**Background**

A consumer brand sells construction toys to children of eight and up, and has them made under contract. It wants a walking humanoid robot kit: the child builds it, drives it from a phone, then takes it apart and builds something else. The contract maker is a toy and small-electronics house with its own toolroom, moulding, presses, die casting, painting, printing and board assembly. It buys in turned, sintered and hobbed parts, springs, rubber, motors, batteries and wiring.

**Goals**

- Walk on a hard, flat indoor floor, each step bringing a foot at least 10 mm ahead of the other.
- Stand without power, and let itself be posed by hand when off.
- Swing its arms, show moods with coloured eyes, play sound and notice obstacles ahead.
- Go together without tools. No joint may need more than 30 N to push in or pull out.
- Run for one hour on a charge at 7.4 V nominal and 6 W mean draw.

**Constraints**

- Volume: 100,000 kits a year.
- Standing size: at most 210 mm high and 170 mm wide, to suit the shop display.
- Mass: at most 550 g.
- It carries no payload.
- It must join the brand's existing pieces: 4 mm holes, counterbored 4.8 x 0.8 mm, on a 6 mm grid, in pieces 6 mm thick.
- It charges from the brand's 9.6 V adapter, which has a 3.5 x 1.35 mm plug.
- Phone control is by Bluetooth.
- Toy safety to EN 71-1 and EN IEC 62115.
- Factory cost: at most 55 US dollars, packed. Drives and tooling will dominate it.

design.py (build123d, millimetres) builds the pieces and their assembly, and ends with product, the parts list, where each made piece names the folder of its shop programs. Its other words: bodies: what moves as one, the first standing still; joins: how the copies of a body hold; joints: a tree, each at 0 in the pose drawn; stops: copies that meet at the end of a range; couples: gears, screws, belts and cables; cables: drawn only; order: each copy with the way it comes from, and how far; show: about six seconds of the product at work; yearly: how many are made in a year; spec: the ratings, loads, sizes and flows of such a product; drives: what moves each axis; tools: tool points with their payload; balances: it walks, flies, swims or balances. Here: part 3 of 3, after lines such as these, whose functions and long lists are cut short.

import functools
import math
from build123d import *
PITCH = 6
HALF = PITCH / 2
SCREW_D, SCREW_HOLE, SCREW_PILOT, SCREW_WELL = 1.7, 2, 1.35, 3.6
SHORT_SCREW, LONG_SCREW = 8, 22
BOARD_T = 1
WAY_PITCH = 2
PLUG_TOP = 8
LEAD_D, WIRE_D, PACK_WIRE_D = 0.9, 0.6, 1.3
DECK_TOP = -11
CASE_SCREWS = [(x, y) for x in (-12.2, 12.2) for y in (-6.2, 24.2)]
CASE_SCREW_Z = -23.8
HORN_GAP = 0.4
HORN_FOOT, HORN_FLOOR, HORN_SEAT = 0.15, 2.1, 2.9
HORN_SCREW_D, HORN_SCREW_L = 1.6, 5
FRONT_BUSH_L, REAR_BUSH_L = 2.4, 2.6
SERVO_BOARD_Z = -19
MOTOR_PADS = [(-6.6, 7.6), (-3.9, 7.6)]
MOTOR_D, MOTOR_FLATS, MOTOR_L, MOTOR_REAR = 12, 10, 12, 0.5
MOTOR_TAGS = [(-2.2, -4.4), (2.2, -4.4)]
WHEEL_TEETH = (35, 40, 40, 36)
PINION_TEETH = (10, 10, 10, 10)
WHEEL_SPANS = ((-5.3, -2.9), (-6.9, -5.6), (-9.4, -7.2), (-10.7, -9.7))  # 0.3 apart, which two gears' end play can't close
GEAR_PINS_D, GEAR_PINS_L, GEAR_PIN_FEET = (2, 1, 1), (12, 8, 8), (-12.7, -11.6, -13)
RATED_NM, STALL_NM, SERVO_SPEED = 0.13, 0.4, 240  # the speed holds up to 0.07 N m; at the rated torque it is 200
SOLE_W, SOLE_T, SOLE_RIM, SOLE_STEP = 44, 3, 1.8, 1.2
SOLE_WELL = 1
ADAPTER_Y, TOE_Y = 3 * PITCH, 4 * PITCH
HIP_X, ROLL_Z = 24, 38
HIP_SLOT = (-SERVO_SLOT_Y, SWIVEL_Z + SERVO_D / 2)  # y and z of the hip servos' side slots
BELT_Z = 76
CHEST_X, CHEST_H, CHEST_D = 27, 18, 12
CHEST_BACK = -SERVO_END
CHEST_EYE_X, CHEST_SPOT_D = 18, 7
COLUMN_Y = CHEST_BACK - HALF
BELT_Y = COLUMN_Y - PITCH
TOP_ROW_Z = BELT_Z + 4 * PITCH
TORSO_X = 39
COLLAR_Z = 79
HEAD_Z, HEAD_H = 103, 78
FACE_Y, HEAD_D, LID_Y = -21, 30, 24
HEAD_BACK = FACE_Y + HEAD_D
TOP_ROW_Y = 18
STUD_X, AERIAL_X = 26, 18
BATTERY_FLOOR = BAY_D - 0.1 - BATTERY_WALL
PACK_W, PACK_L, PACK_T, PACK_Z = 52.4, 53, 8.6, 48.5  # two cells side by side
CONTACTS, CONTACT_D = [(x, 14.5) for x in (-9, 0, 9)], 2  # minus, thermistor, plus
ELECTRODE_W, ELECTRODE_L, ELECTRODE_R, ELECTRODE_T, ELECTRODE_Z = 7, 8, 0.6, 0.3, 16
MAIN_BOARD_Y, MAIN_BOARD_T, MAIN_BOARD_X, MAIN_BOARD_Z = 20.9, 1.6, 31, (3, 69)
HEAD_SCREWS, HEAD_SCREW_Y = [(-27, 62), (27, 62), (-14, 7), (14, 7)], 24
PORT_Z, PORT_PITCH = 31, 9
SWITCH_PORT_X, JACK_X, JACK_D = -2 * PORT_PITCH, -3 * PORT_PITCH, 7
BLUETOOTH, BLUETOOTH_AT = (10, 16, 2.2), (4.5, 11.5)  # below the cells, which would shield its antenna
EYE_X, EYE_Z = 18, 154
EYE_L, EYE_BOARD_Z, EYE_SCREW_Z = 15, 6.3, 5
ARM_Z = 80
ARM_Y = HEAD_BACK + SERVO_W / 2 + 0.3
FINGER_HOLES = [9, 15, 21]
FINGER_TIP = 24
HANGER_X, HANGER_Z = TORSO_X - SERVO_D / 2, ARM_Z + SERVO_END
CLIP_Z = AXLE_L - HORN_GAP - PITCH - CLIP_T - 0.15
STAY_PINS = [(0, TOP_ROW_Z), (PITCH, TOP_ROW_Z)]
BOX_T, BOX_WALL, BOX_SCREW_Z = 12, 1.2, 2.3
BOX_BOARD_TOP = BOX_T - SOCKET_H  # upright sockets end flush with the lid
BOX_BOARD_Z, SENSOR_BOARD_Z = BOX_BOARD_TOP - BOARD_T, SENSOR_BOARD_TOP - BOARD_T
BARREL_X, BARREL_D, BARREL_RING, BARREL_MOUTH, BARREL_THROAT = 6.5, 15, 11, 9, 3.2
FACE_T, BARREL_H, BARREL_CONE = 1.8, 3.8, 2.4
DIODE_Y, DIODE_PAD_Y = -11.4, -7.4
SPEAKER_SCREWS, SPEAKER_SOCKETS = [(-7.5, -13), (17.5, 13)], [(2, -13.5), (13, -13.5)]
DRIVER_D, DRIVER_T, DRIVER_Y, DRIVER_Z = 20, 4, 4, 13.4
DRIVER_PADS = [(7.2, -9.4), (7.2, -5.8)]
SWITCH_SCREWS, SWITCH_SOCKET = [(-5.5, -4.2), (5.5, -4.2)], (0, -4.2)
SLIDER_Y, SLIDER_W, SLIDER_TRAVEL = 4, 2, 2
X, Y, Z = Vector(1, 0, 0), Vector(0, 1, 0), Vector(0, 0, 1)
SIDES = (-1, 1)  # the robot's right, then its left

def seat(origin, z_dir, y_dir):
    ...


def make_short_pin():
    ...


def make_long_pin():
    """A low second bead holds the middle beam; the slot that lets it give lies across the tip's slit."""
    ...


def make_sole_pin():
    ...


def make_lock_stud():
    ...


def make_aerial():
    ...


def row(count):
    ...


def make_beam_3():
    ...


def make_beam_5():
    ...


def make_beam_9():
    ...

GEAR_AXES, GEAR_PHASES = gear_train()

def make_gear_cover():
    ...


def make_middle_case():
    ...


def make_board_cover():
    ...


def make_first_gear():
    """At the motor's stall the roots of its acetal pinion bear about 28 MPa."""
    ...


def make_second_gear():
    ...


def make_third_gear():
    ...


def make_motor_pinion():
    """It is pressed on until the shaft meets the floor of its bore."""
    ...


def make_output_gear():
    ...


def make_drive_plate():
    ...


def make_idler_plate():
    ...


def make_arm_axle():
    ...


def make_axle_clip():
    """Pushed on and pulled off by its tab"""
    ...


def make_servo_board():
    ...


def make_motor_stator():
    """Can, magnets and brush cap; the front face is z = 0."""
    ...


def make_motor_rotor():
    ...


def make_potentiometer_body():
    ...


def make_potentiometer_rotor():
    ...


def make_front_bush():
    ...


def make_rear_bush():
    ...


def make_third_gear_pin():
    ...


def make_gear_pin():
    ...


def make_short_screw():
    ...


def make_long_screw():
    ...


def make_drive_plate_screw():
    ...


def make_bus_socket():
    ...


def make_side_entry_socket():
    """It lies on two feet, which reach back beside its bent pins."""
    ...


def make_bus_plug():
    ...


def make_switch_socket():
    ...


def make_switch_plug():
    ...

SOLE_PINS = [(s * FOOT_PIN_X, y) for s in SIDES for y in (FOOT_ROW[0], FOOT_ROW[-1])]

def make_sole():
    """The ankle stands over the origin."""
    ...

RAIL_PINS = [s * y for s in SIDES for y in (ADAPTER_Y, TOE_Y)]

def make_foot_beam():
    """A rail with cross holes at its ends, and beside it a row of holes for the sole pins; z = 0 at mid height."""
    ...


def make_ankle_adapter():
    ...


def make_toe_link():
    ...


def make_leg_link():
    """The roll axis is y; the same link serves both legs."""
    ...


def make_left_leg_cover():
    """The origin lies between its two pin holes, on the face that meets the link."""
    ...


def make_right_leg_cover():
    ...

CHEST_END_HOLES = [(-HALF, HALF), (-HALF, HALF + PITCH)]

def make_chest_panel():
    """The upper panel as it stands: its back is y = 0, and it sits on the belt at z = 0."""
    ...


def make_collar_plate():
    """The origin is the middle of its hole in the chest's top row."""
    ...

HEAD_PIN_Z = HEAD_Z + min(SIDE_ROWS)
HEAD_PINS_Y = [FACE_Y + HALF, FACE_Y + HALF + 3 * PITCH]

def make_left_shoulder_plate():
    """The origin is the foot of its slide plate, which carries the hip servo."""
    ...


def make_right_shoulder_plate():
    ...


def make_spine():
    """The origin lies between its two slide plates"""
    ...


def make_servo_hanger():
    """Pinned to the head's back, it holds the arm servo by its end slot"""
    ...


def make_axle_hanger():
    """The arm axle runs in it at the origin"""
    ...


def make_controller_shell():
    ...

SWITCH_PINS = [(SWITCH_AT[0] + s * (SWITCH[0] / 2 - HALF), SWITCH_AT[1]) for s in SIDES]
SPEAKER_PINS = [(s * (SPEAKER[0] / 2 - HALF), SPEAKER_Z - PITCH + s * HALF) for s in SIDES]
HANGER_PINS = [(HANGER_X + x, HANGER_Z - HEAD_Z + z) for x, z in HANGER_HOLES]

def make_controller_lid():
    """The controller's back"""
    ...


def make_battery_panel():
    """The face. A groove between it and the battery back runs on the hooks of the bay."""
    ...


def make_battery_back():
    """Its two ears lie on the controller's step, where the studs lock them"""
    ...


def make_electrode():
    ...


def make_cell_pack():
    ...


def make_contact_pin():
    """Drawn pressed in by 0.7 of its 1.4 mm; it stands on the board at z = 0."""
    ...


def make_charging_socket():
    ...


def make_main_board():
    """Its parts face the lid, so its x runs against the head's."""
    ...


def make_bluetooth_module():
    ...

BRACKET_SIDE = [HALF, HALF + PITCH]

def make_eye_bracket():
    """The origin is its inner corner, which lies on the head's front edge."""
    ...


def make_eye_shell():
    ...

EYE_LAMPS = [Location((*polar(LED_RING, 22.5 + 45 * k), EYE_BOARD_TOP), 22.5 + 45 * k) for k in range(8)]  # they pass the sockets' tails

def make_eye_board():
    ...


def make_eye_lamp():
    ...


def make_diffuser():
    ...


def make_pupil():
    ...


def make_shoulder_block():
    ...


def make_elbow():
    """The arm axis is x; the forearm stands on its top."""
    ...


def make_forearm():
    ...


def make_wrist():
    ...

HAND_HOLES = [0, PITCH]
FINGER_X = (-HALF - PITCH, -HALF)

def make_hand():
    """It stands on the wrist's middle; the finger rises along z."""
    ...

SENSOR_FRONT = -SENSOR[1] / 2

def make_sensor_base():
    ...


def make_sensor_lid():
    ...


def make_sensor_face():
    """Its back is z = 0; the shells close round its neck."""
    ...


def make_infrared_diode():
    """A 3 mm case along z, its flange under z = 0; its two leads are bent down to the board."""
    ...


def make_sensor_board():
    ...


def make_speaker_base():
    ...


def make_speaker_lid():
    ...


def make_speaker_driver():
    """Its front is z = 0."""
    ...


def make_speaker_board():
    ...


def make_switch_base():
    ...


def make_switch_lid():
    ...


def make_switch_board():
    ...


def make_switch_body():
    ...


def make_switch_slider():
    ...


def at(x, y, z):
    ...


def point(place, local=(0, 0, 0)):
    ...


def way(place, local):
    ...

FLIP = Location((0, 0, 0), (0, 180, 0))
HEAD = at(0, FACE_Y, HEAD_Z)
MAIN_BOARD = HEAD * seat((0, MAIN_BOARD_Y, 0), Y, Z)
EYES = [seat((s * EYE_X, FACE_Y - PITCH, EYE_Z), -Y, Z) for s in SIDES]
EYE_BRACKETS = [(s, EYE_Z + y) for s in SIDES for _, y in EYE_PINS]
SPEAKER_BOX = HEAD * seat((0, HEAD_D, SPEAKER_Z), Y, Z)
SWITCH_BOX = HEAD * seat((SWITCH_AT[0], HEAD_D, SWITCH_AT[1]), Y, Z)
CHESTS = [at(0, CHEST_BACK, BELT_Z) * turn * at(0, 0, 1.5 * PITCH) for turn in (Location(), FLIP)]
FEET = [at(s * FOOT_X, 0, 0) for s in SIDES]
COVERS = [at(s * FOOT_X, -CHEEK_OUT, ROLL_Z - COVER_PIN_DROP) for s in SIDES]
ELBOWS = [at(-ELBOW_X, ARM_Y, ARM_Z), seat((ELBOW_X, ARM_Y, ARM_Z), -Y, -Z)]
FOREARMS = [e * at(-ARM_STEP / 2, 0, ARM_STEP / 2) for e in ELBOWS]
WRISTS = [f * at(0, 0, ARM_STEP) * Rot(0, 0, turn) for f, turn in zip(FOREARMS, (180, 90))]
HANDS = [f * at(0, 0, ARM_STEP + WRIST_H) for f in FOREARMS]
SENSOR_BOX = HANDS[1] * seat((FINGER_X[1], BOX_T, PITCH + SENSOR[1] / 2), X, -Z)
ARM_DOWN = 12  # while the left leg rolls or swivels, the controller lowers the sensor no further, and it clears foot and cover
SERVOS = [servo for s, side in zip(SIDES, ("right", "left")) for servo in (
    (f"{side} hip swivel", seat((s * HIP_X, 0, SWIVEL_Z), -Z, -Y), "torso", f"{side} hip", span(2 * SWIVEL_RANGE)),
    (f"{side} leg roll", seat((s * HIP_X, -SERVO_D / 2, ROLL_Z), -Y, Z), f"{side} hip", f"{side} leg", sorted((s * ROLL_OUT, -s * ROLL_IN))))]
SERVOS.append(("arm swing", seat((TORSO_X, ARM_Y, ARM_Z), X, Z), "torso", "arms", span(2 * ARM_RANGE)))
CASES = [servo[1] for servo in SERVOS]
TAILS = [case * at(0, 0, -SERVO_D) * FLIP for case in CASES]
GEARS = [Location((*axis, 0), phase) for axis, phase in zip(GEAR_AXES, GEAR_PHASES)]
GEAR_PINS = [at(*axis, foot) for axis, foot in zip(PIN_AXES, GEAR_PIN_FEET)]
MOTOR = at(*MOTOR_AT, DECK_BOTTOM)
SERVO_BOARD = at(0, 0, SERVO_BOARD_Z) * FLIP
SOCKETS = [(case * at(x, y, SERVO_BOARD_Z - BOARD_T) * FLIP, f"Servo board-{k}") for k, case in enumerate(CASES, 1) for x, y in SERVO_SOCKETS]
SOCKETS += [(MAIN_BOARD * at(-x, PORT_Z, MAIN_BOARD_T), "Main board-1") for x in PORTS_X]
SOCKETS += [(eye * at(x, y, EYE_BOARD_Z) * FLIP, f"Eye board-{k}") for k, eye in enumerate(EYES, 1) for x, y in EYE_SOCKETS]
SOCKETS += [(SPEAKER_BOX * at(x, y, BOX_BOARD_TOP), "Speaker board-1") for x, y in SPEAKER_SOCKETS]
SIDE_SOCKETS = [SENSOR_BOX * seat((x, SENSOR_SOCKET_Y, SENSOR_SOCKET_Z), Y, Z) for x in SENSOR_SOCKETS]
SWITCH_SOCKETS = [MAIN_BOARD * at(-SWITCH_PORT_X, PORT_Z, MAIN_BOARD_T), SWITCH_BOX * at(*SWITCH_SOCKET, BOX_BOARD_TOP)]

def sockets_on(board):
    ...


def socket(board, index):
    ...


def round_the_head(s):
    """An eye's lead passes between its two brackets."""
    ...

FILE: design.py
# Each lead: the socket that it leaves, its way, and the socket that it reaches
LEADS = [
    (socket("Main board-1", 1), [("torso", (0, 15, 128), (0, 0, -1)), ("torso", (0, 15, 107), (0, 0, -1)), ("torso", (-6, 8, 99), (-1, -1, 0)),
                                 ("torso", (-18.4, -13, 99), (0, -1, 0))], socket("Servo board-1", 1)),
    (socket("Servo board-1", 0), [("torso", (-18.4, -10.5, 97), (0, 1, 0)), ("torso", (-15, 7, 95.5), (0.2, 1, -0.2)), ("torso", (-13, 14, 85), (0, 0, -1)),
                                  ("right hip", (-18.4, 25, 62.4), (0, 0, -1))], socket("Servo board-2", 1)),
    (socket("Main board-1", 2), [("torso", (9, 15, 128), (0, 0, -1)), ("torso", (9, 15, 107), (0, 0, -1)), ("torso", (11, 7, 99), (0.6, -1, 0)),
                                 ("torso", (29.6, -13, 99), (0, -1, 0))], socket("Servo board-3", 1)),
    (socket("Servo board-3", 0), [("torso", (29.6, -10.5, 97), (0, 1, 0)), ("torso", (16, 3, 95.5), (-1, 0.5, 0)), ("torso", (7, 14, 85), (0, 0, -1)),
                                  ("torso", (7, 17, 72), (0, 0.5, -1)), ("left hip", (24.4, 27, 57.4), (1, 0, 0))], socket("Servo board-4", 1)),
    (socket("Main board-1", 3), [("torso", (16, 16, 128), (-0.3, 0.3, -1)), ("torso", (5, 29.9, 105), (0, 0, -1))], socket("Servo board-5", 1)),
    (socket("Servo board-5", 0), [("torso", (5.5, 36, 94.5), (0, 1, 0)), ("torso", (13, 42.5, 94.5), (1, 0, 0)), ("torso", (27, 45, 86), (0.4, 0.2, -1)),
                                  ("torso", (37, 49, 67), (1, 0.1, 0)), ("torso", (46, 47, 77), (0.6, -0.5, 0.6)),  # this loop lets the arms swing
                                  ("arms", (58, 39, 80), (1, -0.3, 0)), ("arms", (63, 38, 73), (0, 0, -1)), ("arms", (63, 29, 64), (0, -1, 0))],
     ("Side-entry socket-1", SIDE_SOCKETS[0])),
    (socket("Main board-1", 4), [("torso", (30.5, 14.5, 139), (0.5, 0, 1)), ("torso", (37, 13, 151), (1, -0.4, 0.6)), *round_the_head(1)], socket("Eye board-2", 1)),
    (socket("Main board-1", 0), [("torso", (-7, 22, 135), (0.2, 1, 0.2)), ("torso", (-3.5, 29, 142), (0.3, 0, 1))], socket("Speaker board-1", 0)),
    (socket("Speaker board-1", 1), [("torso", (-18, 28, 147), (-1, 0, 0.1)), ("torso", (-32, 23, 152), (-1, -0.8, 0.2)), *round_the_head(-1)], socket("Eye board-1", 0)),
]
SWITCH_LEAD = [("torso", (-14, 21, 131), (0.5, 1, -0.5)), ("torso", (-9, 28, 121), (0, 0, -1)), ("torso", (-13.5, 28, 114), (-1, 0, -0.2))]
PLUGGED = [end for start, _, finish in LEADS for end in (start, finish)]


def pin(where, along, slit, *copies):
    return seat(where, along, slit), copies


def side_name(s, piece):
    return f"{'Left' if s > 0 else 'Right'} {piece}-1"


def of(s, piece):
    return f"{piece}-{1 + (s > 0)}"


def column_pin(s, x, z, *copies):
    return pin((s * x, COLUMN_Y, z), X * s, Y, *copies)


def outer_column(s, z):
    return of(s, "Collar plate" if z > COLLAR_Z else "Waist beam")


BELT_HOLES = (-4 * PITCH, -2 * PITCH, 0, 2 * PITCH, 4 * PITCH)
PINS = {
    "Pin": {
        "lower belt": [pin((s * PITCH, BELT_Y, BELT_Z - 1.5 * PITCH), Z, Y, "Belt beam-1", "Chest panel-2") for s in SIDES],
        "upper belt": [pin((s * PITCH, BELT_Y, BELT_Z + 1.5 * PITCH), Z, Y, "Belt beam-2", "Chest panel-1") for s in SIDES],
        "top beam": [pin((s * CHEST_EYE_X, CHEST_BACK, TOP_ROW_Z), Y, Z, "Chest panel-1", "Top beam-1") for s in SIDES],
        "spine": [pin((s * PITCH, FACE_Y, TOP_ROW_Z), Y, Z, "Top beam-1", "Spine-1") for s in SIDES],
        **{f"head {s}": [pin((s * TORSO_X, y, HEAD_PIN_Z), X, Y, "Controller shell-1", side_name(s, "shoulder plate")) for y in HEAD_PINS_Y] for s in SIDES},
        "stay": [pin((-TORSO_X, y, z), X, Y, "Right shoulder plate-1", "Axle hanger-1") for y, z in STAY_PINS],
        **{f"bracket {k}": [pin((s * TORSO_X, FACE_Y + y, z), X, Y, "Controller shell-1", f"Eye bracket-{k}") for y in BRACKET_SIDE]
           for k, (s, z) in enumerate(EYE_BRACKETS, 1)},
        "eyes": [pin((s * EYE_X, FACE_Y - PITCH, z), Y, Z, f"Eye bracket-{k}", of(s, "Eye shell")) for k, (s, z) in enumerate(EYE_BRACKETS, 1)],
        "back": [pin((x, HEAD_BACK, HEAD_Z + z), Y, Z, "Controller lid-1", copy)
                 for holes, copy in ((SWITCH_PINS, "Switch base-1"), (SPEAKER_PINS, "Speaker base-1"), (HANGER_PINS, "Servo hanger-1")) for x, z in holes],
        **{f"hand {k}": [(hand * seat((x, 0, 0), Z, X), (f"Wrist-{k}", f"Hand-{k}")) for x in HAND_HOLES] for k, hand in enumerate(HANDS, 1)},
        "sensor": [(HANDS[1] * seat((FINGER_X[1], 0, z), X, Y), ("Hand-2", "Sensor base-1")) for z in FINGER_HOLES[::2]],
    },
    "Long pin": {
        "belt": [pin((x, BELT_Y, BELT_Z - HALF), Z, Y, "Belt beam-1", of(x, "Belt spacer") if x else "Belt buckle-1", "Belt beam-2") for x in BELT_HOLES],
        **{f"chest {s}": [column_pin(s, CHEST_X, z, f"Chest panel-{k}", of(s, "Side beam"), outer_column(s, z))
                          for k, chest in enumerate(CHESTS, 1) for z in (point(chest, (0, *h)).Z for h in CHEST_END_HOLES)] for s in SIDES},
        **{f"side {s}": [column_pin(s, CHEST_X + PITCH, z, of(s, "Side beam"), outer_column(s, z), side_name(s, "shoulder plate"))
                         for z in (BELT_Z - PITCH, TOP_ROW_Z)] for s in SIDES},
    },
    "Cover pin": {f"cover {s}": [(cover * seat((x, 0, 0), Y, Z), (of(s, "Leg link"), side_name(s, "leg cover"))) for x in row(2)] for s, cover in zip(SIDES, COVERS)},
    "Foot pin": {f"foot {k}": [(foot * seat((-HALF, y, SOLE_T + HALF), X, Z),
                                (f"Foot beam-{2 * k - 1}", f"Ankle adapter-{k}" if abs(y) < TOE_Y else f"Toe link-{2 * k - (y < 0)}", f"Foot beam-{2 * k}"))
                               for y in RAIL_PINS] for k, foot in enumerate(FEET, 1)},
    "Sole pin": {f"sole {k}": [(foot * at(x, y, SOLE_WELL), (f"Foot beam-{2 * k - (x < 0)}",)) for x, y in SOLE_PINS] for k, foot in enumerate(FEET, 1)},
}


def pin_list(piece):
    return [(f"{piece}-{k}", use, place, copies) for k, (use, (place, copies)) in enumerate(((u, p) for u, some in PINS[piece].items() for p in some), 1)]


def pin_places(piece):
    return [place for _, _, place, _ in pin_list(piece)]


def pins(*uses):
    return [name for piece in PINS for name, use, _, _ in pin_list(piece) if use in uses]


SCREW_SEATS = {
    "head": [HEAD * seat((x, HEAD_SCREW_Y, z), Y, Z) for x, z in HEAD_SCREWS],
    "eye 1": [EYES[0] * at(0, 0, EYE_SCREW_Z) * FLIP],
    "eye 2": [EYES[1] * at(0, 0, EYE_SCREW_Z) * FLIP],
    "speaker": [SPEAKER_BOX * at(x, y, BOX_SCREW_Z) * FLIP for x, y in SPEAKER_SCREWS],
    "switch": [SWITCH_BOX * at(x, y, BOX_SCREW_Z) * FLIP for x, y in SWITCH_SCREWS],
}
SLIDE_SWITCH = SWITCH_BOX * at(0, SLIDER_Y, BOX_BOARD_TOP)


def screws(use):
    return [f"Screw-{k}" for k, owner in enumerate((u for u, some in SCREW_SEATS.items() for _ in some), 1) if owner == use]


def copies(piece, places):
    return [place * piece for place in places]


def each(frames, *local):
    return [frame * place for frame in frames for place in local]


if __name__ == "__main__":
    short_pin, long_pin, beam_3, beam_9, socket_3 = make_short_pin(), make_long_pin(), make_beam_3(), make_beam_9(), make_bus_socket()
    diode = make_infrared_diode()
    assembly = Compound(children=[
        HEAD * make_controller_shell(),  # Controller shell-1
        HEAD * make_controller_lid(),  # Controller lid-1
        MAIN_BOARD * make_main_board(),  # Main board-1
        MAIN_BOARD * at(-BLUETOOTH_AT[0], BLUETOOTH_AT[1], MAIN_BOARD_T) * make_bluetooth_module(),  # Bluetooth module-1
        *copies(make_contact_pin(), [MAIN_BOARD * at(-x, z, 0) * FLIP for x, z in CONTACTS]),  # Contact pin
        MAIN_BOARD * at(-JACK_X, PORT_Z, MAIN_BOARD_T) * make_charging_socket(),  # Charging socket-1
        HEAD * make_battery_panel(),  # Battery panel-1
        HEAD * make_battery_back(),  # Battery back-1
        HEAD * make_cell_pack(),  # Cell pack-1
        *copies(make_electrode(), [HEAD * seat((x, BATTERY_FLOOR, ELECTRODE_Z), -Y, Z) for x, _ in CONTACTS]),  # Electrode
        *copies(make_lock_stud(), [HEAD * at(s * STUD_X, TOP_ROW_Y, HEAD_H) for s in SIDES]),  # Lock stud
        HEAD * seat((AERIAL_X, TOP_ROW_Y, HEAD_H), Z, X) * make_aerial(),  # Aerial-1
        *copies(make_eye_bracket(), [seat((s * TORSO_X, FACE_Y, z), Z * s, Y) for s, z in EYE_BRACKETS]),  # Eye bracket
        *copies(make_eye_shell(), EYES),  # Eye shell
        *copies(make_eye_board(), each(EYES, at(0, 0, EYE_BOARD_Z))),  # Eye board
        *copies(make_eye_lamp(), each(EYES, *EYE_LAMPS)),  # Eye lamp
        *copies(make_diffuser(), EYES),  # Diffuser
        *copies(make_pupil(), EYES),  # Pupil
        SPEAKER_BOX * make_speaker_base(),  # Speaker base-1
        SPEAKER_BOX * make_speaker_lid(),  # Speaker lid-1
        SPEAKER_BOX * at(0, 0, BOX_BOARD_Z) * make_speaker_board(),  # Speaker board-1
        SPEAKER_BOX * at(0, DRIVER_Y, DRIVER_Z) * make_speaker_driver(),  # Speaker driver-1
        SWITCH_BOX * make_switch_base(),  # Switch base-1
        SWITCH_BOX * make_switch_lid(),  # Switch lid-1
        SWITCH_BOX * at(0, 0, BOX_BOARD_Z) * make_switch_board(),  # Switch board-1
        SLIDE_SWITCH * make_switch_body(),  # Switch body-1
        SLIDE_SWITCH * at(-SLIDER_TRAVEL / 2, 0, 0) * make_switch_slider(),  # Switch slider-1
        *copies(make_chest_panel(), CHESTS),  # Chest panel
        *copies(beam_9, [at(0, BELT_Y, BELT_Z + s * PITCH) for s in SIDES]),  # Belt beam
        *copies(beam_3, [at(s * 3 * PITCH, BELT_Y, BELT_Z) for s in SIDES]),  # Belt spacer
        at(0, BELT_Y, BELT_Z) * beam_3,  # Belt buckle-1
        *copies(beam_9, [seat((s * (CHEST_X + HALF), COLUMN_Y, BELT_Z), X, Y) for s in SIDES]),  # Side beam
        *copies(make_beam_5(), [seat((s * (TORSO_X - HALF), COLUMN_Y, BELT_Z - 2 * PITCH), X, Y) for s in SIDES]),  # Waist beam
        *copies(make_collar_plate(), [at(s * (TORSO_X - HALF), COLUMN_Y, TOP_ROW_Z) for s in SIDES]),  # Collar plate
        at(-TORSO_X, *HIP_SLOT) * make_right_shoulder_plate(),  # Right shoulder plate-1
        at(TORSO_X, *HIP_SLOT) * make_left_shoulder_plate(),  # Left shoulder plate-1
        seat((0, CHEST_BACK + HALF, TOP_ROW_Z), Y, Z) * beam_9,  # Top beam-1
        at(0, *HIP_SLOT) * make_spine(),  # Spine-1
        at(HANGER_X, ARM_Y, HANGER_Z) * make_servo_hanger(),  # Servo hanger-1
        at(HALF - TORSO_X, ARM_Y, ARM_Z) * make_axle_hanger(),  # Axle hanger-1
        *copies(make_gear_cover(), CASES),  # Gear cover
        *copies(make_middle_case(), CASES),  # Middle case
        *copies(make_board_cover(), CASES),  # Board cover

        *copies(make_long_screw(), each(CASES, *[at(x, y, CASE_SCREW_Z) * FLIP for x, y in CASE_SCREWS])),  # Case screw
        *copies(make_motor_stator(), each(CASES, MOTOR)),  # Motor stator
        *copies(make_motor_rotor(), each(CASES, MOTOR)),  # Motor rotor
        *copies(make_motor_pinion(), each(CASES, GEARS[4])),  # Motor pinion
        *copies(make_first_gear(), each(CASES, GEARS[3])),  # First gear
        *copies(make_second_gear(), each(CASES, GEARS[2])),  # Second gear
        *copies(make_third_gear(), each(CASES, GEARS[1])),  # Third gear
        *copies(make_output_gear(), CASES),  # Output gear
        *copies(make_third_gear_pin(), each(CASES, GEAR_PINS[0])),  # Third gear pin
        *copies(make_gear_pin(), each(CASES, *GEAR_PINS[1:])),  # Gear pin
        *copies(make_front_bush(), each(CASES, at(0, 0, -FRONT_BUSH_L) * FLIP)),  # Front bush
        *copies(make_rear_bush(), each(CASES, at(0, 0, DECK_TOP))),  # Rear bush
        *copies(make_drive_plate(), CASES),  # Drive plate
        *copies(make_drive_plate_screw(), each(CASES, at(0, 0, HORN_SEAT))),  # Drive plate screw
        *copies(make_servo_board(), each(CASES, SERVO_BOARD)),  # Servo board
        *copies(make_potentiometer_body(), each(CASES, at(0, 0, SERVO_BOARD_Z))),  # Potentiometer body
        *copies(make_potentiometer_rotor(), each(CASES, at(0, 0, SERVO_BOARD_Z))),  # Potentiometer rotor
        *copies(make_idler_plate(), [TAILS[1], TAILS[3]]),  # Idler plate
        *copies(make_leg_link(), [seat((s * HIP_X, 0, ROLL_Z), Z, Y * s) for s in SIDES]),  # Leg link
        COVERS[0] * make_right_leg_cover(),  # Right leg cover-1
        COVERS[1] * make_left_leg_cover(),  # Left leg cover-1
        *copies(make_ankle_adapter(), each(FEET, at(0, 0, SOLE_T + HALF))),  # Ankle adapter
        *copies(make_foot_beam(), each(FEET, *[seat((0, 0, SOLE_T + HALF), Z, Y * s) for s in SIDES])),  # Foot beam
        *copies(make_toe_link(), each(FEET, *[seat((0, s * TOE_Y, SOLE_T + HALF), Z, Y * -s) for s in SIDES])),  # Toe link
        *copies(make_sole(), FEET),  # Sole
        TAILS[4] * make_arm_axle(),  # Arm axle-1
        TAILS[4] * at(0, 0, CLIP_Z) * make_axle_clip(),  # Axle clip-1
        *copies(make_shoulder_block(), [seat((s * (TORSO_X + HORN_GAP), ARM_Y, ARM_Z), X * s, -Z) for s in SIDES]),  # Shoulder block
        *copies(make_elbow(), ELBOWS),  # Elbow
        *copies(make_forearm(), each(FOREARMS, Rot(0, 0, -90))),  # Forearm
        *copies(make_wrist(), WRISTS),  # Wrist
        *copies(make_hand(), HANDS),  # Hand
        SENSOR_BOX * make_sensor_base(),  # Sensor base-1
        SENSOR_BOX * make_sensor_lid(),  # Sensor lid-1
        SENSOR_BOX * seat((0, SENSOR_FRONT, PITCH), -Y, Z) * make_sensor_face(),  # Sensor face-1
        SENSOR_BOX * at(0, 0, SENSOR_BOARD_Z) * make_sensor_board(),  # Sensor board-1
        SENSOR_BOX * seat((BARREL_X, DIODE_Y, PITCH), -Y, Z) * diode,  # Infrared emitter-1
        SENSOR_BOX * seat((-BARREL_X, DIODE_Y, PITCH), -Y, Z) * diode,  # Infrared receiver-1
        *copies(socket_3, [place for place, _ in SOCKETS]),  # Bus socket
        *copies(make_side_entry_socket(), SIDE_SOCKETS),  # Side-entry socket
        *copies(make_bus_plug(), [place for _, place in PLUGGED]),  # Bus plug
        *copies(make_switch_socket(), SWITCH_SOCKETS),  # Switch socket
        *copies(make_switch_plug(), SWITCH_SOCKETS),  # Switch plug
        *copies(make_short_screw(), [place for some in SCREW_SEATS.values() for place in some]),  # Screw
        *copies(short_pin, pin_places("Pin")),  # Pin
        *copies(long_pin, pin_places("Long pin")),  # Long pin
        *copies(short_pin, pin_places("Cover pin")),  # Cover pin
        *copies(long_pin, pin_places("Foot pin")),  # Foot pin
        *copies(make_sole_pin(), pin_places("Sole pin")),  # Sole pin
    ])


# ---- The product

ORANGE, GREY, WHITE, BLACK = "#e8583a plastic", "#8c8c8c plastic", "#ececec plastic", "#262626 plastic"
CYAN, GREEN, DARK_GREY, RED = "#35bccc plastic", "#6cbe3c plastic", "#5a5a5a plastic", "#c8322c plastic"
ACETAL, GEAR_STEEL = "acetal (POM)", "alloy steel 42CrMo4"
MOTOR_NAME = "brushed DC motor N10 12 x 10 x 12, 7.4 V, 10000 rpm, 2.8 mN m and 0.8 A at stall, knurled 1 mm shaft"
POT_NAME = "hollow-shaft rotary potentiometer 10k without stops, 11 x 12, 4 mm D bore"
SWITCH_NAME = "slide switch OS102011MS2Q with detent, 12 V 0.1 A"


def made(material, finish, *names, folder=None):
    return {n: {"folder": folder or n.lower().replace(" ", "_"), "material": material, "finish": finish} for n in names}


def bought(name, finish, material, grams):
    return {"bought": name, "finish": finish, "material": material, "grams": grams}


PIECES = {
    **made("ABS", GREY, "Controller shell", "Controller lid", "Battery panel", "Battery back", "Speaker base", "Speaker lid", "Spine", "Servo hanger",
           "Foot beam", "Sole", "Shoulder block", "Elbow", "Forearm", "Wrist", "Sensor face"),
    **made("ABS", DARK_GREY, "Leg link", "Ankle adapter"),
    **made("ABS", ORANGE, "Eye bracket", "Eye shell", "Right shoulder plate", "Left shoulder plate", "Right leg cover", "Left leg cover", "Toe link", "Hand"),
    **made("ABS", WHITE, "Chest panel", "Collar plate", "Sensor base", "Sensor lid"),
    **made("ABS", BLACK, "Gear cover", "Middle case", "Pupil"),
    **made("ABS", RED, "Switch base", "Switch lid"),
    **made("ABS", ORANGE, "Belt beam", folder="beam_9"),
    **made("ABS", WHITE, "Side beam", folder="beam_9"),
    **made("ABS", GREY, "Top beam", folder="beam_9"),
    **made("ABS", WHITE, "Waist beam", folder="beam_5"),
    **made("ABS", CYAN, "Belt spacer", folder="beam_3"),
    **made("ABS", ORANGE, "Belt buckle", folder="beam_3"),
    **made("PC", "white plastic", "Diffuser"),
    **made(ACETAL, CYAN, "Pin", folder="short_pin"),
    **made(ACETAL, GREEN, "Cover pin", folder="short_pin"),
    **made(ACETAL, CYAN, "Long pin"),
    **made(ACETAL, GREEN, "Foot pin", folder="long_pin"),
    **made(ACETAL, GREEN, "Sole pin"),
    **made(ACETAL, GREY, "Lock stud", "Aerial", "Arm axle", "Axle clip"),
    **made(ACETAL, BLACK, "Drive plate", "Idler plate"),
    **made(ACETAL, WHITE, "First gear"),
    **made("PA6", WHITE, "Motor pinion"),
    **made("PA6", GREY, "Axle hanger"),
    **made("PA6", BLACK, "Board cover"),
    **made(GEAR_STEEL, "steel", "Second gear", "Third gear", "Output gear"),
    **made("phosphor bronze", "nickel", "Electrode"),
    **made("FR4", "green plastic", "Main board", "Servo board", "Eye board", "Sensor board", "Speaker board", "Switch board"),
    "Motor stator": bought(MOTOR_NAME, "zinc steel", "steel", 3),
    "Motor rotor": bought(MOTOR_NAME, "copper", "steel", 1.4),
    "Potentiometer body": bought(POT_NAME, "black plastic", "PA6", 0.3),
    "Potentiometer rotor": bought(POT_NAME, "white plastic", "PA6", 0.06),
    "Front bush": bought("flanged sintered bronze bush 5 x 7 x 2.8", "bronze", "sintered bronze", 0.38),
    "Rear bush": bought("flanged sintered bronze bush 4 x 6 x 3", "bronze", "sintered bronze", 0.34),
    "Third gear pin": {"bought": f"ISO2338 {GEAR_PINS_D[0]}x{GEAR_PINS_L[0]}"},
    "Gear pin": {"bought": f"ISO2338 {GEAR_PINS_D[1]}x{GEAR_PINS_L[1]}"},
    "Screw": {"bought": f"TAPPING {SCREW_D}x{SHORT_SCREW}"},
    "Case screw": {"bought": f"TAPPING {SCREW_D}x{LONG_SCREW}"},
    "Drive plate screw": {"bought": f"ISO7045 M{HORN_SCREW_D}x{HORN_SCREW_L}"},  # with a thread-locking patch, which the standard name lacks
    "Cell pack": bought("lithium polymer battery 2S 7.4 V 1.2 Ah 10C, with 6 A protection and balancing board and 10k thermistor", "aluminium", "lithium polymer", 52),
    "Contact pin": bought("spring-loaded contact pin 2 x 9, 1.4 stroke, 5 A", "gold", "brass", 0.2),
    "Charging socket": bought("upright DC socket 3.5 x 1.35, 12 V 2 A", "black plastic", "PA6", 0.6),
    "Speaker driver": bought("loudspeaker 20 x 4, 8 ohm 1 W", "zinc steel", "steel", 2.6),
    "Switch body": bought(SWITCH_NAME, "zinc steel", "steel", 0.4),
    "Switch slider": bought(SWITCH_NAME, "black plastic", ACETAL, 0.08),
    "Infrared emitter": bought("infrared LED 3 mm, 940 nm, 1.3 V 50 mA 0.07 W", "black plastic", "epoxy", 0.1),
    "Infrared receiver": bought("infrared phototransistor 3 mm, 940 nm", "black plastic", "epoxy", 0.1),
    "Eye lamp": bought("RGB LED with built-in driver WS2812B-2020, 2.2 x 2 x 0.84", "white plastic", "epoxy", 0.01),
    "Bluetooth module": bought("Bluetooth Low Energy module with antenna, 10 x 16 x 2.2, 3.3 V", "zinc steel", "FR4", 0.6),
    "Bus socket": bought("socket JST B3B-PH-K, 2 A", "white plastic", "PA6", 0.2),
    "Side-entry socket": bought("socket JST S3B-PH-K, 2 A", "white plastic", "PA6", 0.2),
    "Bus plug": bought("plug JST PHR-3 with crimp contacts, 2 A", "white plastic", "PA6", 0.25),
    "Switch socket": bought("socket JST B2B-PH-K, 2 A", "white plastic", "PA6", 0.15),
    "Switch plug": bought("plug JST PHR-2 with crimp contacts, 2 A", "white plastic", "PA6", 0.18),
}


def named(k, *pieces):
    return [f"{piece}-{k}" for piece in pieces]


def set_of(piece, k, count):
    return [f"{piece}-{count * (k - 1) + n}" for n in range(1, count + 1)]


def plugs_in(*sockets):
    return [f"Bus plug-{k}" for k, (name, _) in enumerate(PLUGGED, 1) if name in sockets]


def step(what, source=None, travel=15):
    return {"put": [what] if isinstance(what, str) else what, **({"from": source.normalized(), "travel": travel} if source is not None else {})}


def group(name, *steps):
    return {"group": name, "steps": list(steps)}


bodies = {"torso": [], "right hip": [], "right leg": [], "left hip": [], "left leg": [], "arms": [], "switch slider": ["Switch slider-1"]}
joints, couples, drives, joins, cables, order = [], [], [], [], [], []
TRAIN = ["Output gear", "Third gear", "Second gear", "First gear", "Motor pinion"]

for k, (joint, case, host, output, limits) in enumerate(SERVOS, 1):
    front, board, gear_pins = way(case, Z), f"Servo board-{k}", [f"Third gear pin-{k}", *set_of("Gear pin", k, 2)]
    bodies[host] += named(k, "Gear cover", "Middle case", "Board cover", "Motor stator", "Front bush", "Rear bush", "Servo board", "Potentiometer body")
    bodies[host] += set_of("Case screw", k, 4) + gear_pins + sockets_on(board) + plugs_in(*sockets_on(board))
    bodies[output] += named(k, "Output gear", "Drive plate", "Drive plate screw", "Potentiometer rotor")
    joints.append({"name": joint, "type": "hinge", "on": host, "moves": output, "at": point(case), "axis": front, "range": list(limits)})
    drives.append({"joint": joint, "by": named(k, "Motor stator", "Motor rotor"), "rated": RATED_NM, "peak": STALL_NM, "speed": SERVO_SPEED, "brake": False})
    slower = joint
    for stage, gear in enumerate(TRAIN[1:]):
        name = f"{joint} {'rotor' if gear == TRAIN[-1] else gear.lower()}"
        bodies[name] = named(k, gear, "Motor rotor") if gear == TRAIN[-1] else named(k, gear)
        joints.append({"name": name, "type": "hinge", "on": host, "moves": name, "at": point(case, (*GEAR_AXES[stage + 1], WHEEL_SPANS[stage][0])), "axis": front})
        couples.append({"follows": name, "drive": slower, "ratio": -WHEEL_TEETH[stage] / PINION_TEETH[stage], "between": named(k, gear, TRAIN[stage])})
        slower = name
    joins += [[*named(k, *pair), "press"] for pair in (("Front bush", "Gear cover"), ("Rear bush", "Middle case"), ("Drive plate", "Output gear"),
                                                       ("Motor pinion", "Motor rotor"))]
    joins += [[p, f"Middle case-{k}", "press"] for p in gear_pins] + [[f"Potentiometer body-{k}", board, "solder"]]
    for (x, y), pad_at, colour in zip(MOTOR_TAGS, MOTOR_PADS, ("red", "black")):
        cables.append({"d": WIRE_D, "finish": f"{colour} plastic", "through": [
            [host, point(case * MOTOR, (x, y - 0.15, -MOTOR_L - MOTOR_REAR / 2)), way(case, -Y)], [host, point(case, (*pad_at, SERVO_BOARD_Z - BOARD_T)), front]]})
    order += [
        group(f"motor {k}", step(named(k, "Motor stator", "Motor rotor")), step(f"Motor pinion-{k}", front, 5)),
        group(f"gear cover {k}", step(f"Gear cover-{k}"), step(f"Front bush-{k}", -front, 8)),
        group(f"servo board {k}", step(board), step(named(k, "Potentiometer body", "Potentiometer rotor"), front, 5), step(sockets_on(board), -front, 5)),
        group(f"servo {k}", step(f"Middle case-{k}"), step([f"Rear bush-{k}", *gear_pins], front, 8), step(f"@motor {k}", -front),
              step(f"First gear-{k}", front, 10), step(f"Second gear-{k}", front, 10), step(f"Third gear-{k}", front, 10),
              step(f"Output gear-{k}", front, 25), step(f"@gear cover {k}", front, 10),
              step(f"@servo board {k}", -front, 12), step(f"Board cover-{k}", -front, 8), step(set_of("Case screw", k, 4), -front, 26),
              step(f"Drive plate-{k}", front, 5), step(f"Drive plate screw-{k}", front, 8),
              *([step(f"Idler plate-{k // 2}", -front, 8)] if "roll" in joint else [])),
    ]

for k, (s, side) in enumerate(zip(SIDES, ("right", "left")), 1):
    hip, leg, link, cover = 2 * k - 1, 2 * k, f"Leg link-{k}", side_name(s, "leg cover")
    beams, toes = set_of("Foot beam", k, 2), set_of("Toe link", k, 2)
    bodies[f"{side} leg"] += [link, cover, *named(k, "Idler plate", "Ankle adapter", "Sole"), *beams, *toes, *pins(f"cover {s}", f"foot {k}", f"sole {k}")]
    bodies["arms"] += named(k, "Shoulder block", "Elbow", "Forearm", "Wrist", "Hand") + pins(f"hand {k}")
    joins += [[a, b, "snap"] for a, b in (  # like the pins, these let go at a hand's pull, so that the kit can be rebuilt
        (f"Ankle adapter-{k}", link), (f"Drive plate-{leg}", link), (f"Idler plate-{k}", link), (f"Drive plate-{hip}", f"Middle case-{leg}"),
        ("Spine-1", f"Middle case-{hip}"), (side_name(s, "shoulder plate"), f"Middle case-{hip}"), (f"Lock stud-{k}", "Controller shell-1"),
        ("Drive plate-5" if s > 0 else "Arm axle-1", f"Shoulder block-{k}"), named(k, "Elbow", "Shoulder block"), named(k, "Elbow", "Forearm"),
        named(k, "Forearm", "Wrist"))]
    joins += [[f"Idler plate-{k}", f"Output gear-{leg}", "press"], [f"Side-entry socket-{k}", "Sensor board-1", "solder"], [f"Switch plug-{k}", f"Switch socket-{k}", "press"]]
    order += [
        group(f"foot {k}", step(beams[0]), step(pins(f"foot {k}"), X, 8), step(f"Ankle adapter-{k}", X), step(toes, X), step(beams[1], X),
              step(f"Sole-{k}", -Z, 5), step(pins(f"sole {k}"), -Z, 10)),
        group(f"leg {k}", step(link), step(f"@foot {k}", -Y, 30), step(pins(f"cover {s}"), -Y, 8), step(cover, -Y, 10)),
        group(f"limb {k}", step(f"@servo {leg}"), step(f"@leg {k}", -Z, 20), step(f"@servo {hip}", Y, 22),
              step(plugs_in(*sockets_on(f"Servo board-{leg}")), Y, 8), step(plugs_in(*sockets_on(f"Servo board-{hip}")), Z, 8)),
        group(f"eye board {k}", step(f"Eye board-{k}"), step(set_of("Eye lamp", k, len(EYE_LAMPS)), -Y, 5), step(sockets_on(f"Eye board-{k}"), Y, 5)),
        group(f"eye {k}", step(f"Eye shell-{k}"), step(f"@eye board {k}", -Y, 16), step(f"Diffuser-{k}", -Y, 10), step(f"Pupil-{k}", -Y, 10),
              step(screws(f"eye {k}"), Y), step(plugs_in(*sockets_on(f"Eye board-{k}")), Y, 8)),
    ]

for k, ((x, z), side, d, colour) in enumerate(zip(CONTACTS, (-1, 1, 1), (PACK_WIRE_D, WIRE_D, PACK_WIRE_D), ("black", "white", "red")), 1):
    joins += [[f"Electrode-{k}", "Battery back-1", "press"], [f"Contact pin-{k}", "Main board-1", "solder"]]
    cables.append({"d": d, "finish": f"{colour} plastic", "through": [
        ["torso", point(HEAD, (x + side * 4, 5.2, PACK_Z - PACK_L / 2)), -Z], ["torso", point(HEAD, (x + side * 2.4, BATTERY_FLOOR - ELECTRODE_T, z)), Y]]})

for pad_at, angle, colour in zip(DRIVER_PADS, (-75, -45), ("red", "black")):
    tag = SPEAKER_BOX * Location((0, DRIVER_Y, DRIVER_Z - DRIVER_T + 0.7), angle)
    cables.append({"d": WIRE_D, "finish": f"{colour} plastic", "through": [
        ["torso", point(tag, (DRIVER_D / 2 - 4.1, 0, 0)), way(tag, X)], ["torso", point(SPEAKER_BOX, (*pad_at, BOX_BOARD_TOP)), way(SPEAKER_BOX, -Z)]]})

DIODES = ["Infrared emitter-1", "Infrared receiver-1"]
SIDE_ENTRY = set_of("Side-entry socket", 1, 2)
bodies["arms"] += ["Arm axle-1", "Axle clip-1", *named(1, "Sensor base", "Sensor lid", "Sensor face", "Sensor board"), *DIODES, *SIDE_ENTRY, *plugs_in(*SIDE_ENTRY), *pins("sensor")]
joints.append({"name": "power switch", "type": "slide", "on": "torso", "moves": "switch slider", "at": point(SLIDE_SWITCH, (0, 0, 2)), "axis": way(SLIDE_SWITCH, X),
               "range": [0, SLIDER_TRAVEL], "holds_by": ["Switch slider-1", "Switch body-1"]})
joins += [[name, copy, "snap"] for piece in PINS for name, _, _, held in pin_list(piece) for copy in held]
joins += [[f"Bus socket-{k}", board, "solder"] for k, (_, board) in enumerate(SOCKETS, 1)]
joins += [[f"Bus plug-{k}", name, "press"] for k, (name, _) in enumerate(PLUGGED, 1)]
joins += [[diode, "Sensor board-1", "solder"] for diode in DIODES]
joins += [[lamp, f"Eye board-{k}", "solder"] for k in (1, 2) for lamp in set_of("Eye lamp", k, len(EYE_LAMPS))]
# The two welds are ultrasonic, drawn without the bead that melts, and the cells' glue is a thin double-sided tape
joins += [["Servo hanger-1", "Middle case-5", "snap"], ["Axle clip-1", "Arm axle-1", "snap"], ["Aerial-1", "Controller shell-1", "snap"],
          ["Battery back-1", "Controller shell-1", "snap"], ["Battery panel-1", "Battery back-1", "weld"], ["Cell pack-1", "Battery back-1", "glue"],
          ["Sensor lid-1", "Sensor base-1", "weld"], ["Speaker driver-1", "Speaker lid-1", "glue"], ["Charging socket-1", "Main board-1", "solder"],
          ["Bluetooth module-1", "Main board-1", "solder"],
          ["Switch socket-1", "Main board-1", "solder"], ["Switch socket-2", "Switch board-1", "solder"], ["Switch body-1", "Switch board-1", "solder"]]


def arm_steps(k):
    elbow, wrist, hand = ELBOWS[k - 1], WRISTS[k - 1], HANDS[k - 1]
    return [step(f"Shoulder block-{k}"), step(f"Elbow-{k}", -Z, 18), step(f"Forearm-{k}", way(elbow, -X), 18), step(f"Wrist-{k}", way(wrist, -Y), 20),
            step(pins(f"hand {k}"), way(hand, Z), 8), step(f"Hand-{k}", way(hand, Z), 8)]


order += [
    group("main board", step("Main board-1"), step("Bluetooth module-1", Y, 5),
          step([*sockets_on("Main board-1"), "Switch socket-1", "Charging socket-1"], Y, 5), step(set_of("Contact pin", 1, 3), -Y, 5)),
    group("battery", step("Battery back-1"), step([*set_of("Electrode", 1, 3), "Cell pack-1"], -Y, 8), step("Battery panel-1", -Y, 8)),
    group("head", step("Controller shell-1"), step("@main board", Y, 16), step("Controller lid-1", Y, 10), step(screws("head"), Y),
          step("@battery", Z, 70), step([*set_of("Lock stud", 1, 2), "Aerial-1"], Z, 10), step(pins("head -1"), -X, 8), step(pins("head 1"), X, 8)),
    group("speaker board", step("Speaker board-1"), step(sockets_on("Speaker board-1"), Y, 5)),
    group("speaker", step("Speaker lid-1"), step("Speaker driver-1", -Y, 8), step("@speaker board", -Y, 8), step("Speaker base-1", -Y, 8), step(screws("speaker"), -Y, 10)),
    group("switch board", step("Switch board-1"), step(named(1, "Switch body", "Switch slider"), Y, 5), step("Switch socket-2", Y, 5)),
    group("switch", step("Switch lid-1"), step("@switch board", -Y, 12), step("Switch base-1", -Y, 8), step(screws("switch"), -Y, 10)),
    group("sensor board", step("Sensor board-1"), step(SIDE_ENTRY + DIODES, -X, 5), step("Sensor face-1", -Y, 10)),
    group("sensor", step("Sensor base-1"), step("@sensor board", -X, 10), step("Sensor lid-1", -X, 10), step(plugs_in(*SIDE_ENTRY), Y, 8)),
    group("arm 1", *arm_steps(1)),
    group("arm 2", *arm_steps(2), step(pins("sensor"), -X, 8), step("@sensor", -X, 10)),
    group("right side", step("Right shoulder plate-1"), step(pins("stay"), X, 8), step("Axle hanger-1", X, 8)),
    step("Belt beam-1"), step(pins("belt"), Z, 8), step(set_of("Belt spacer", 1, 2), Z), step("Belt buckle-1", Z), step("Belt beam-2", Z),
    step(pins("upper belt"), Z, 8), step("Chest panel-1", Z, 8), step(pins("lower belt"), -Z, 8), step("Chest panel-2", -Z, 8),
    step(pins("top beam"), Y, 8), step("Top beam-1", Y, 8), step(pins("spine"), Y, 8), step("Spine-1", Y, 8),
    *[move for s in SIDES for move in (step(pins(f"chest {s}"), X * s, 8), step(of(s, "Side beam"), X * s), step(pins(f"side {s}"), X * s, 8),
                                       step(of(s, "Waist beam"), X * s), step(of(s, "Collar plate"), X * s))],
    step("@head", Y, 35), step("@right side", -X), step("Left shoulder plate-1", X),
    *[move for k, (s, _) in enumerate(EYE_BRACKETS, 1) for move in (step(pins(f"bracket {k}"), X * s, 8), step(f"Eye bracket-{k}", X * s, 28))],
    step(pins("eyes"), -Y, 8), step("@eye 1", -Y, 10), step("@eye 2", -Y, 10),
    step("@limb 1", -Z, 45), step("@limb 2", -Z, 45),  # their leads reach the controller once the hip servos are home
    step(plugs_in(*sockets_on("Main board-1")) + ["Switch plug-1"], Y, 8), step(pins("back"), Y, 8), step("@speaker", Y, 8), step("@switch", Y, 8), step("Servo hanger-1", Y, 8),
    step("@servo 5", X, 30), step("Arm axle-1", -X, 62), step("Axle clip-1", -Z, 10), step("@arm 1", Z, 18), step("@arm 2", Z, 18),
    step(plugs_in(*sockets_on("Servo board-5")), -X, 8),
    step(plugs_in(*sockets_on("Speaker board-1")) + ["Switch plug-2"], Y, 8),
]


def carried(across, heading, direction):
    """Where a flat lead's width lies after it has bent, without twisting, from one heading to another."""
    return across - (heading + direction) * (across.dot(direction) / (1 + heading.dot(direction)))


def lead(start, route, finish, first="torso", last="torso", ways=3):
    """A flat lead, wired way for way. It twists as far as its two keyed plugs ask, before the stretch where it must lie flat."""
    stations, heading, across = [], way(finish, -Z), way(finish, X)
    for body, where, direction, *flat in route[::-1]:
        across, heading = carried(across, heading, Vector(direction).normalized()), Vector(direction).normalized()
        if flat:
            across = flat[0] * math.copysign(1, across.dot(flat[0]))
        stations.insert(0, [body, Vector(where), heading, across])
    across, free = carried(across, heading, way(start, Z)), sum(len(station) == 3 for station in route)
    twist = -math.degrees(math.atan2(across.dot(way(start, Y)), across.dot(way(start, X))))
    for k, station in enumerate(stations[:free]):
        station[3] = station[3].rotate(Axis((0, 0, 0), station[2]), twist * (free - k) / (free + 1))
    return [{"d": LEAD_D, "finish": "grey plastic", "through": [
        [first, point(start, (k * WAY_PITCH, 0, PLUG_TOP)), way(start, Z)],
        *[[body, where + across * k * LEAD_D, heading] for body, where, heading, across in stations],
        [last, point(finish, (k * WAY_PITCH, 0, PLUG_TOP)), way(finish, -Z)]]} for k in (x / PITCH for x in row(ways))]


def body_of(copy):
    return next((name for name, members in bodies.items() if copy in members), "torso")


cables += [wire for start, route, finish in LEADS for wire in lead(start[1], route, finish[1], body_of(start[0]), body_of(finish[0]))]
cables += lead(SWITCH_SOCKETS[0], SWITCH_LEAD, SWITCH_SOCKETS[1], ways=2)


PUSH, LIFT = (20, 58), (24, 50)  # roll of the standing leg outward, and of the other inward
STRIDE, ARM_UP = 20, -100


def pose(right_roll, left_roll, swivel, arms, seconds):
    return {"move": {"right leg roll": right_roll, "left leg roll": left_roll, "right hip swivel": swivel, "left hip swivel": swivel, "arm swing": arms},
            "seconds": seconds}


def stride(s, start, end, arms):
    push, lift = ([s * roll for roll in rolls[::-s]] for rolls in (PUSH, LIFT))
    return [pose(*push, start, arms / 2, 0.7), pose(*lift, start, arms, 0.4), pose(*lift, end, arms, 0.5), pose(0, 0, end, 0, 0.7)]


product = {
    "name": "Jimu AstroBot walking biped toy robot kit",
    "yearly": 100000,
    "balances": True,  # it walks, with no balance control, and stands without power
    "pieces": PIECES,
    "bodies": bodies,
    "joins": joins,
    "joints": joints,
    "stops": [{"joint": "power switch", "at": end, "between": ["Switch slider-1", "Switch body-1"]} for end in (0, SLIDER_TRAVEL)],
    "couples": couples,
    "drives": drives,
    "tools": [{"on": "Hand-1", "at": point(HANDS[0], (-PITCH, 0, FINGER_TIP)), "payload_kg": 0},
              {"on": "Sensor face-1", "at": point(SENSOR_BOX, (0, SENSOR_FRONT - FACE_T, PITCH)), "payload_kg": 0}],
    # Rails. Battery, 7.4 V, cut off above 6 A by its protection board (4.6 A with all five servos blocked and all else at work):
    # cell pack, two 20 AWG wires, electrodes, contact pins, 5 A fuse on the main board. A third wire, electrode and pin bring the
    # pack's thermistor to the charger, which works between 0 and 45 degrees C only.
    # Charging, 9.6 V and 0.3 A: DC socket, charger chip with its red and green lamps, battery. Bus, 7.4 V and 2 A a port: behind the
    # main transistor, which the switch box opens and shuts through its own lead, so that it cuts all drives. Each module makes
    # its own 3.3, 4 or 5 V; the data wire idles at 3.3 V.
    # Leads of three 26 AWG wires, way 1 ground, 2 supply, 3 data at both ends: port 1 to speaker and right eye; port 2 to right hip
    # and leg servo; port 3 to left hip and leg servo; port 4 to arm servo and infrared sensor; port 5 to left eye.
    # Each motor hangs by two wires and a resettable fuse on the bridge of its servo board, which holds it to 0.8 A even on a full
    # pack. The board reads that current and the potentiometer, and lets a blocked motor go; the fuse backs that up.
    "cables": cables,
    "order": order,
    "show": [{"light": True, "seconds": 0.3}, *stride(-1, 0, -STRIDE, ARM_UP), *stride(1, -STRIDE, STRIDE, ARM_DOWN), *stride(-1, STRIDE, 0, ARM_UP)],
    "spec": {"size": [152, None, 189], "grams": 475,
             "volts": 7.4, "watts": 6, "run_hours": 1, "use": "toy, indoor"},
}
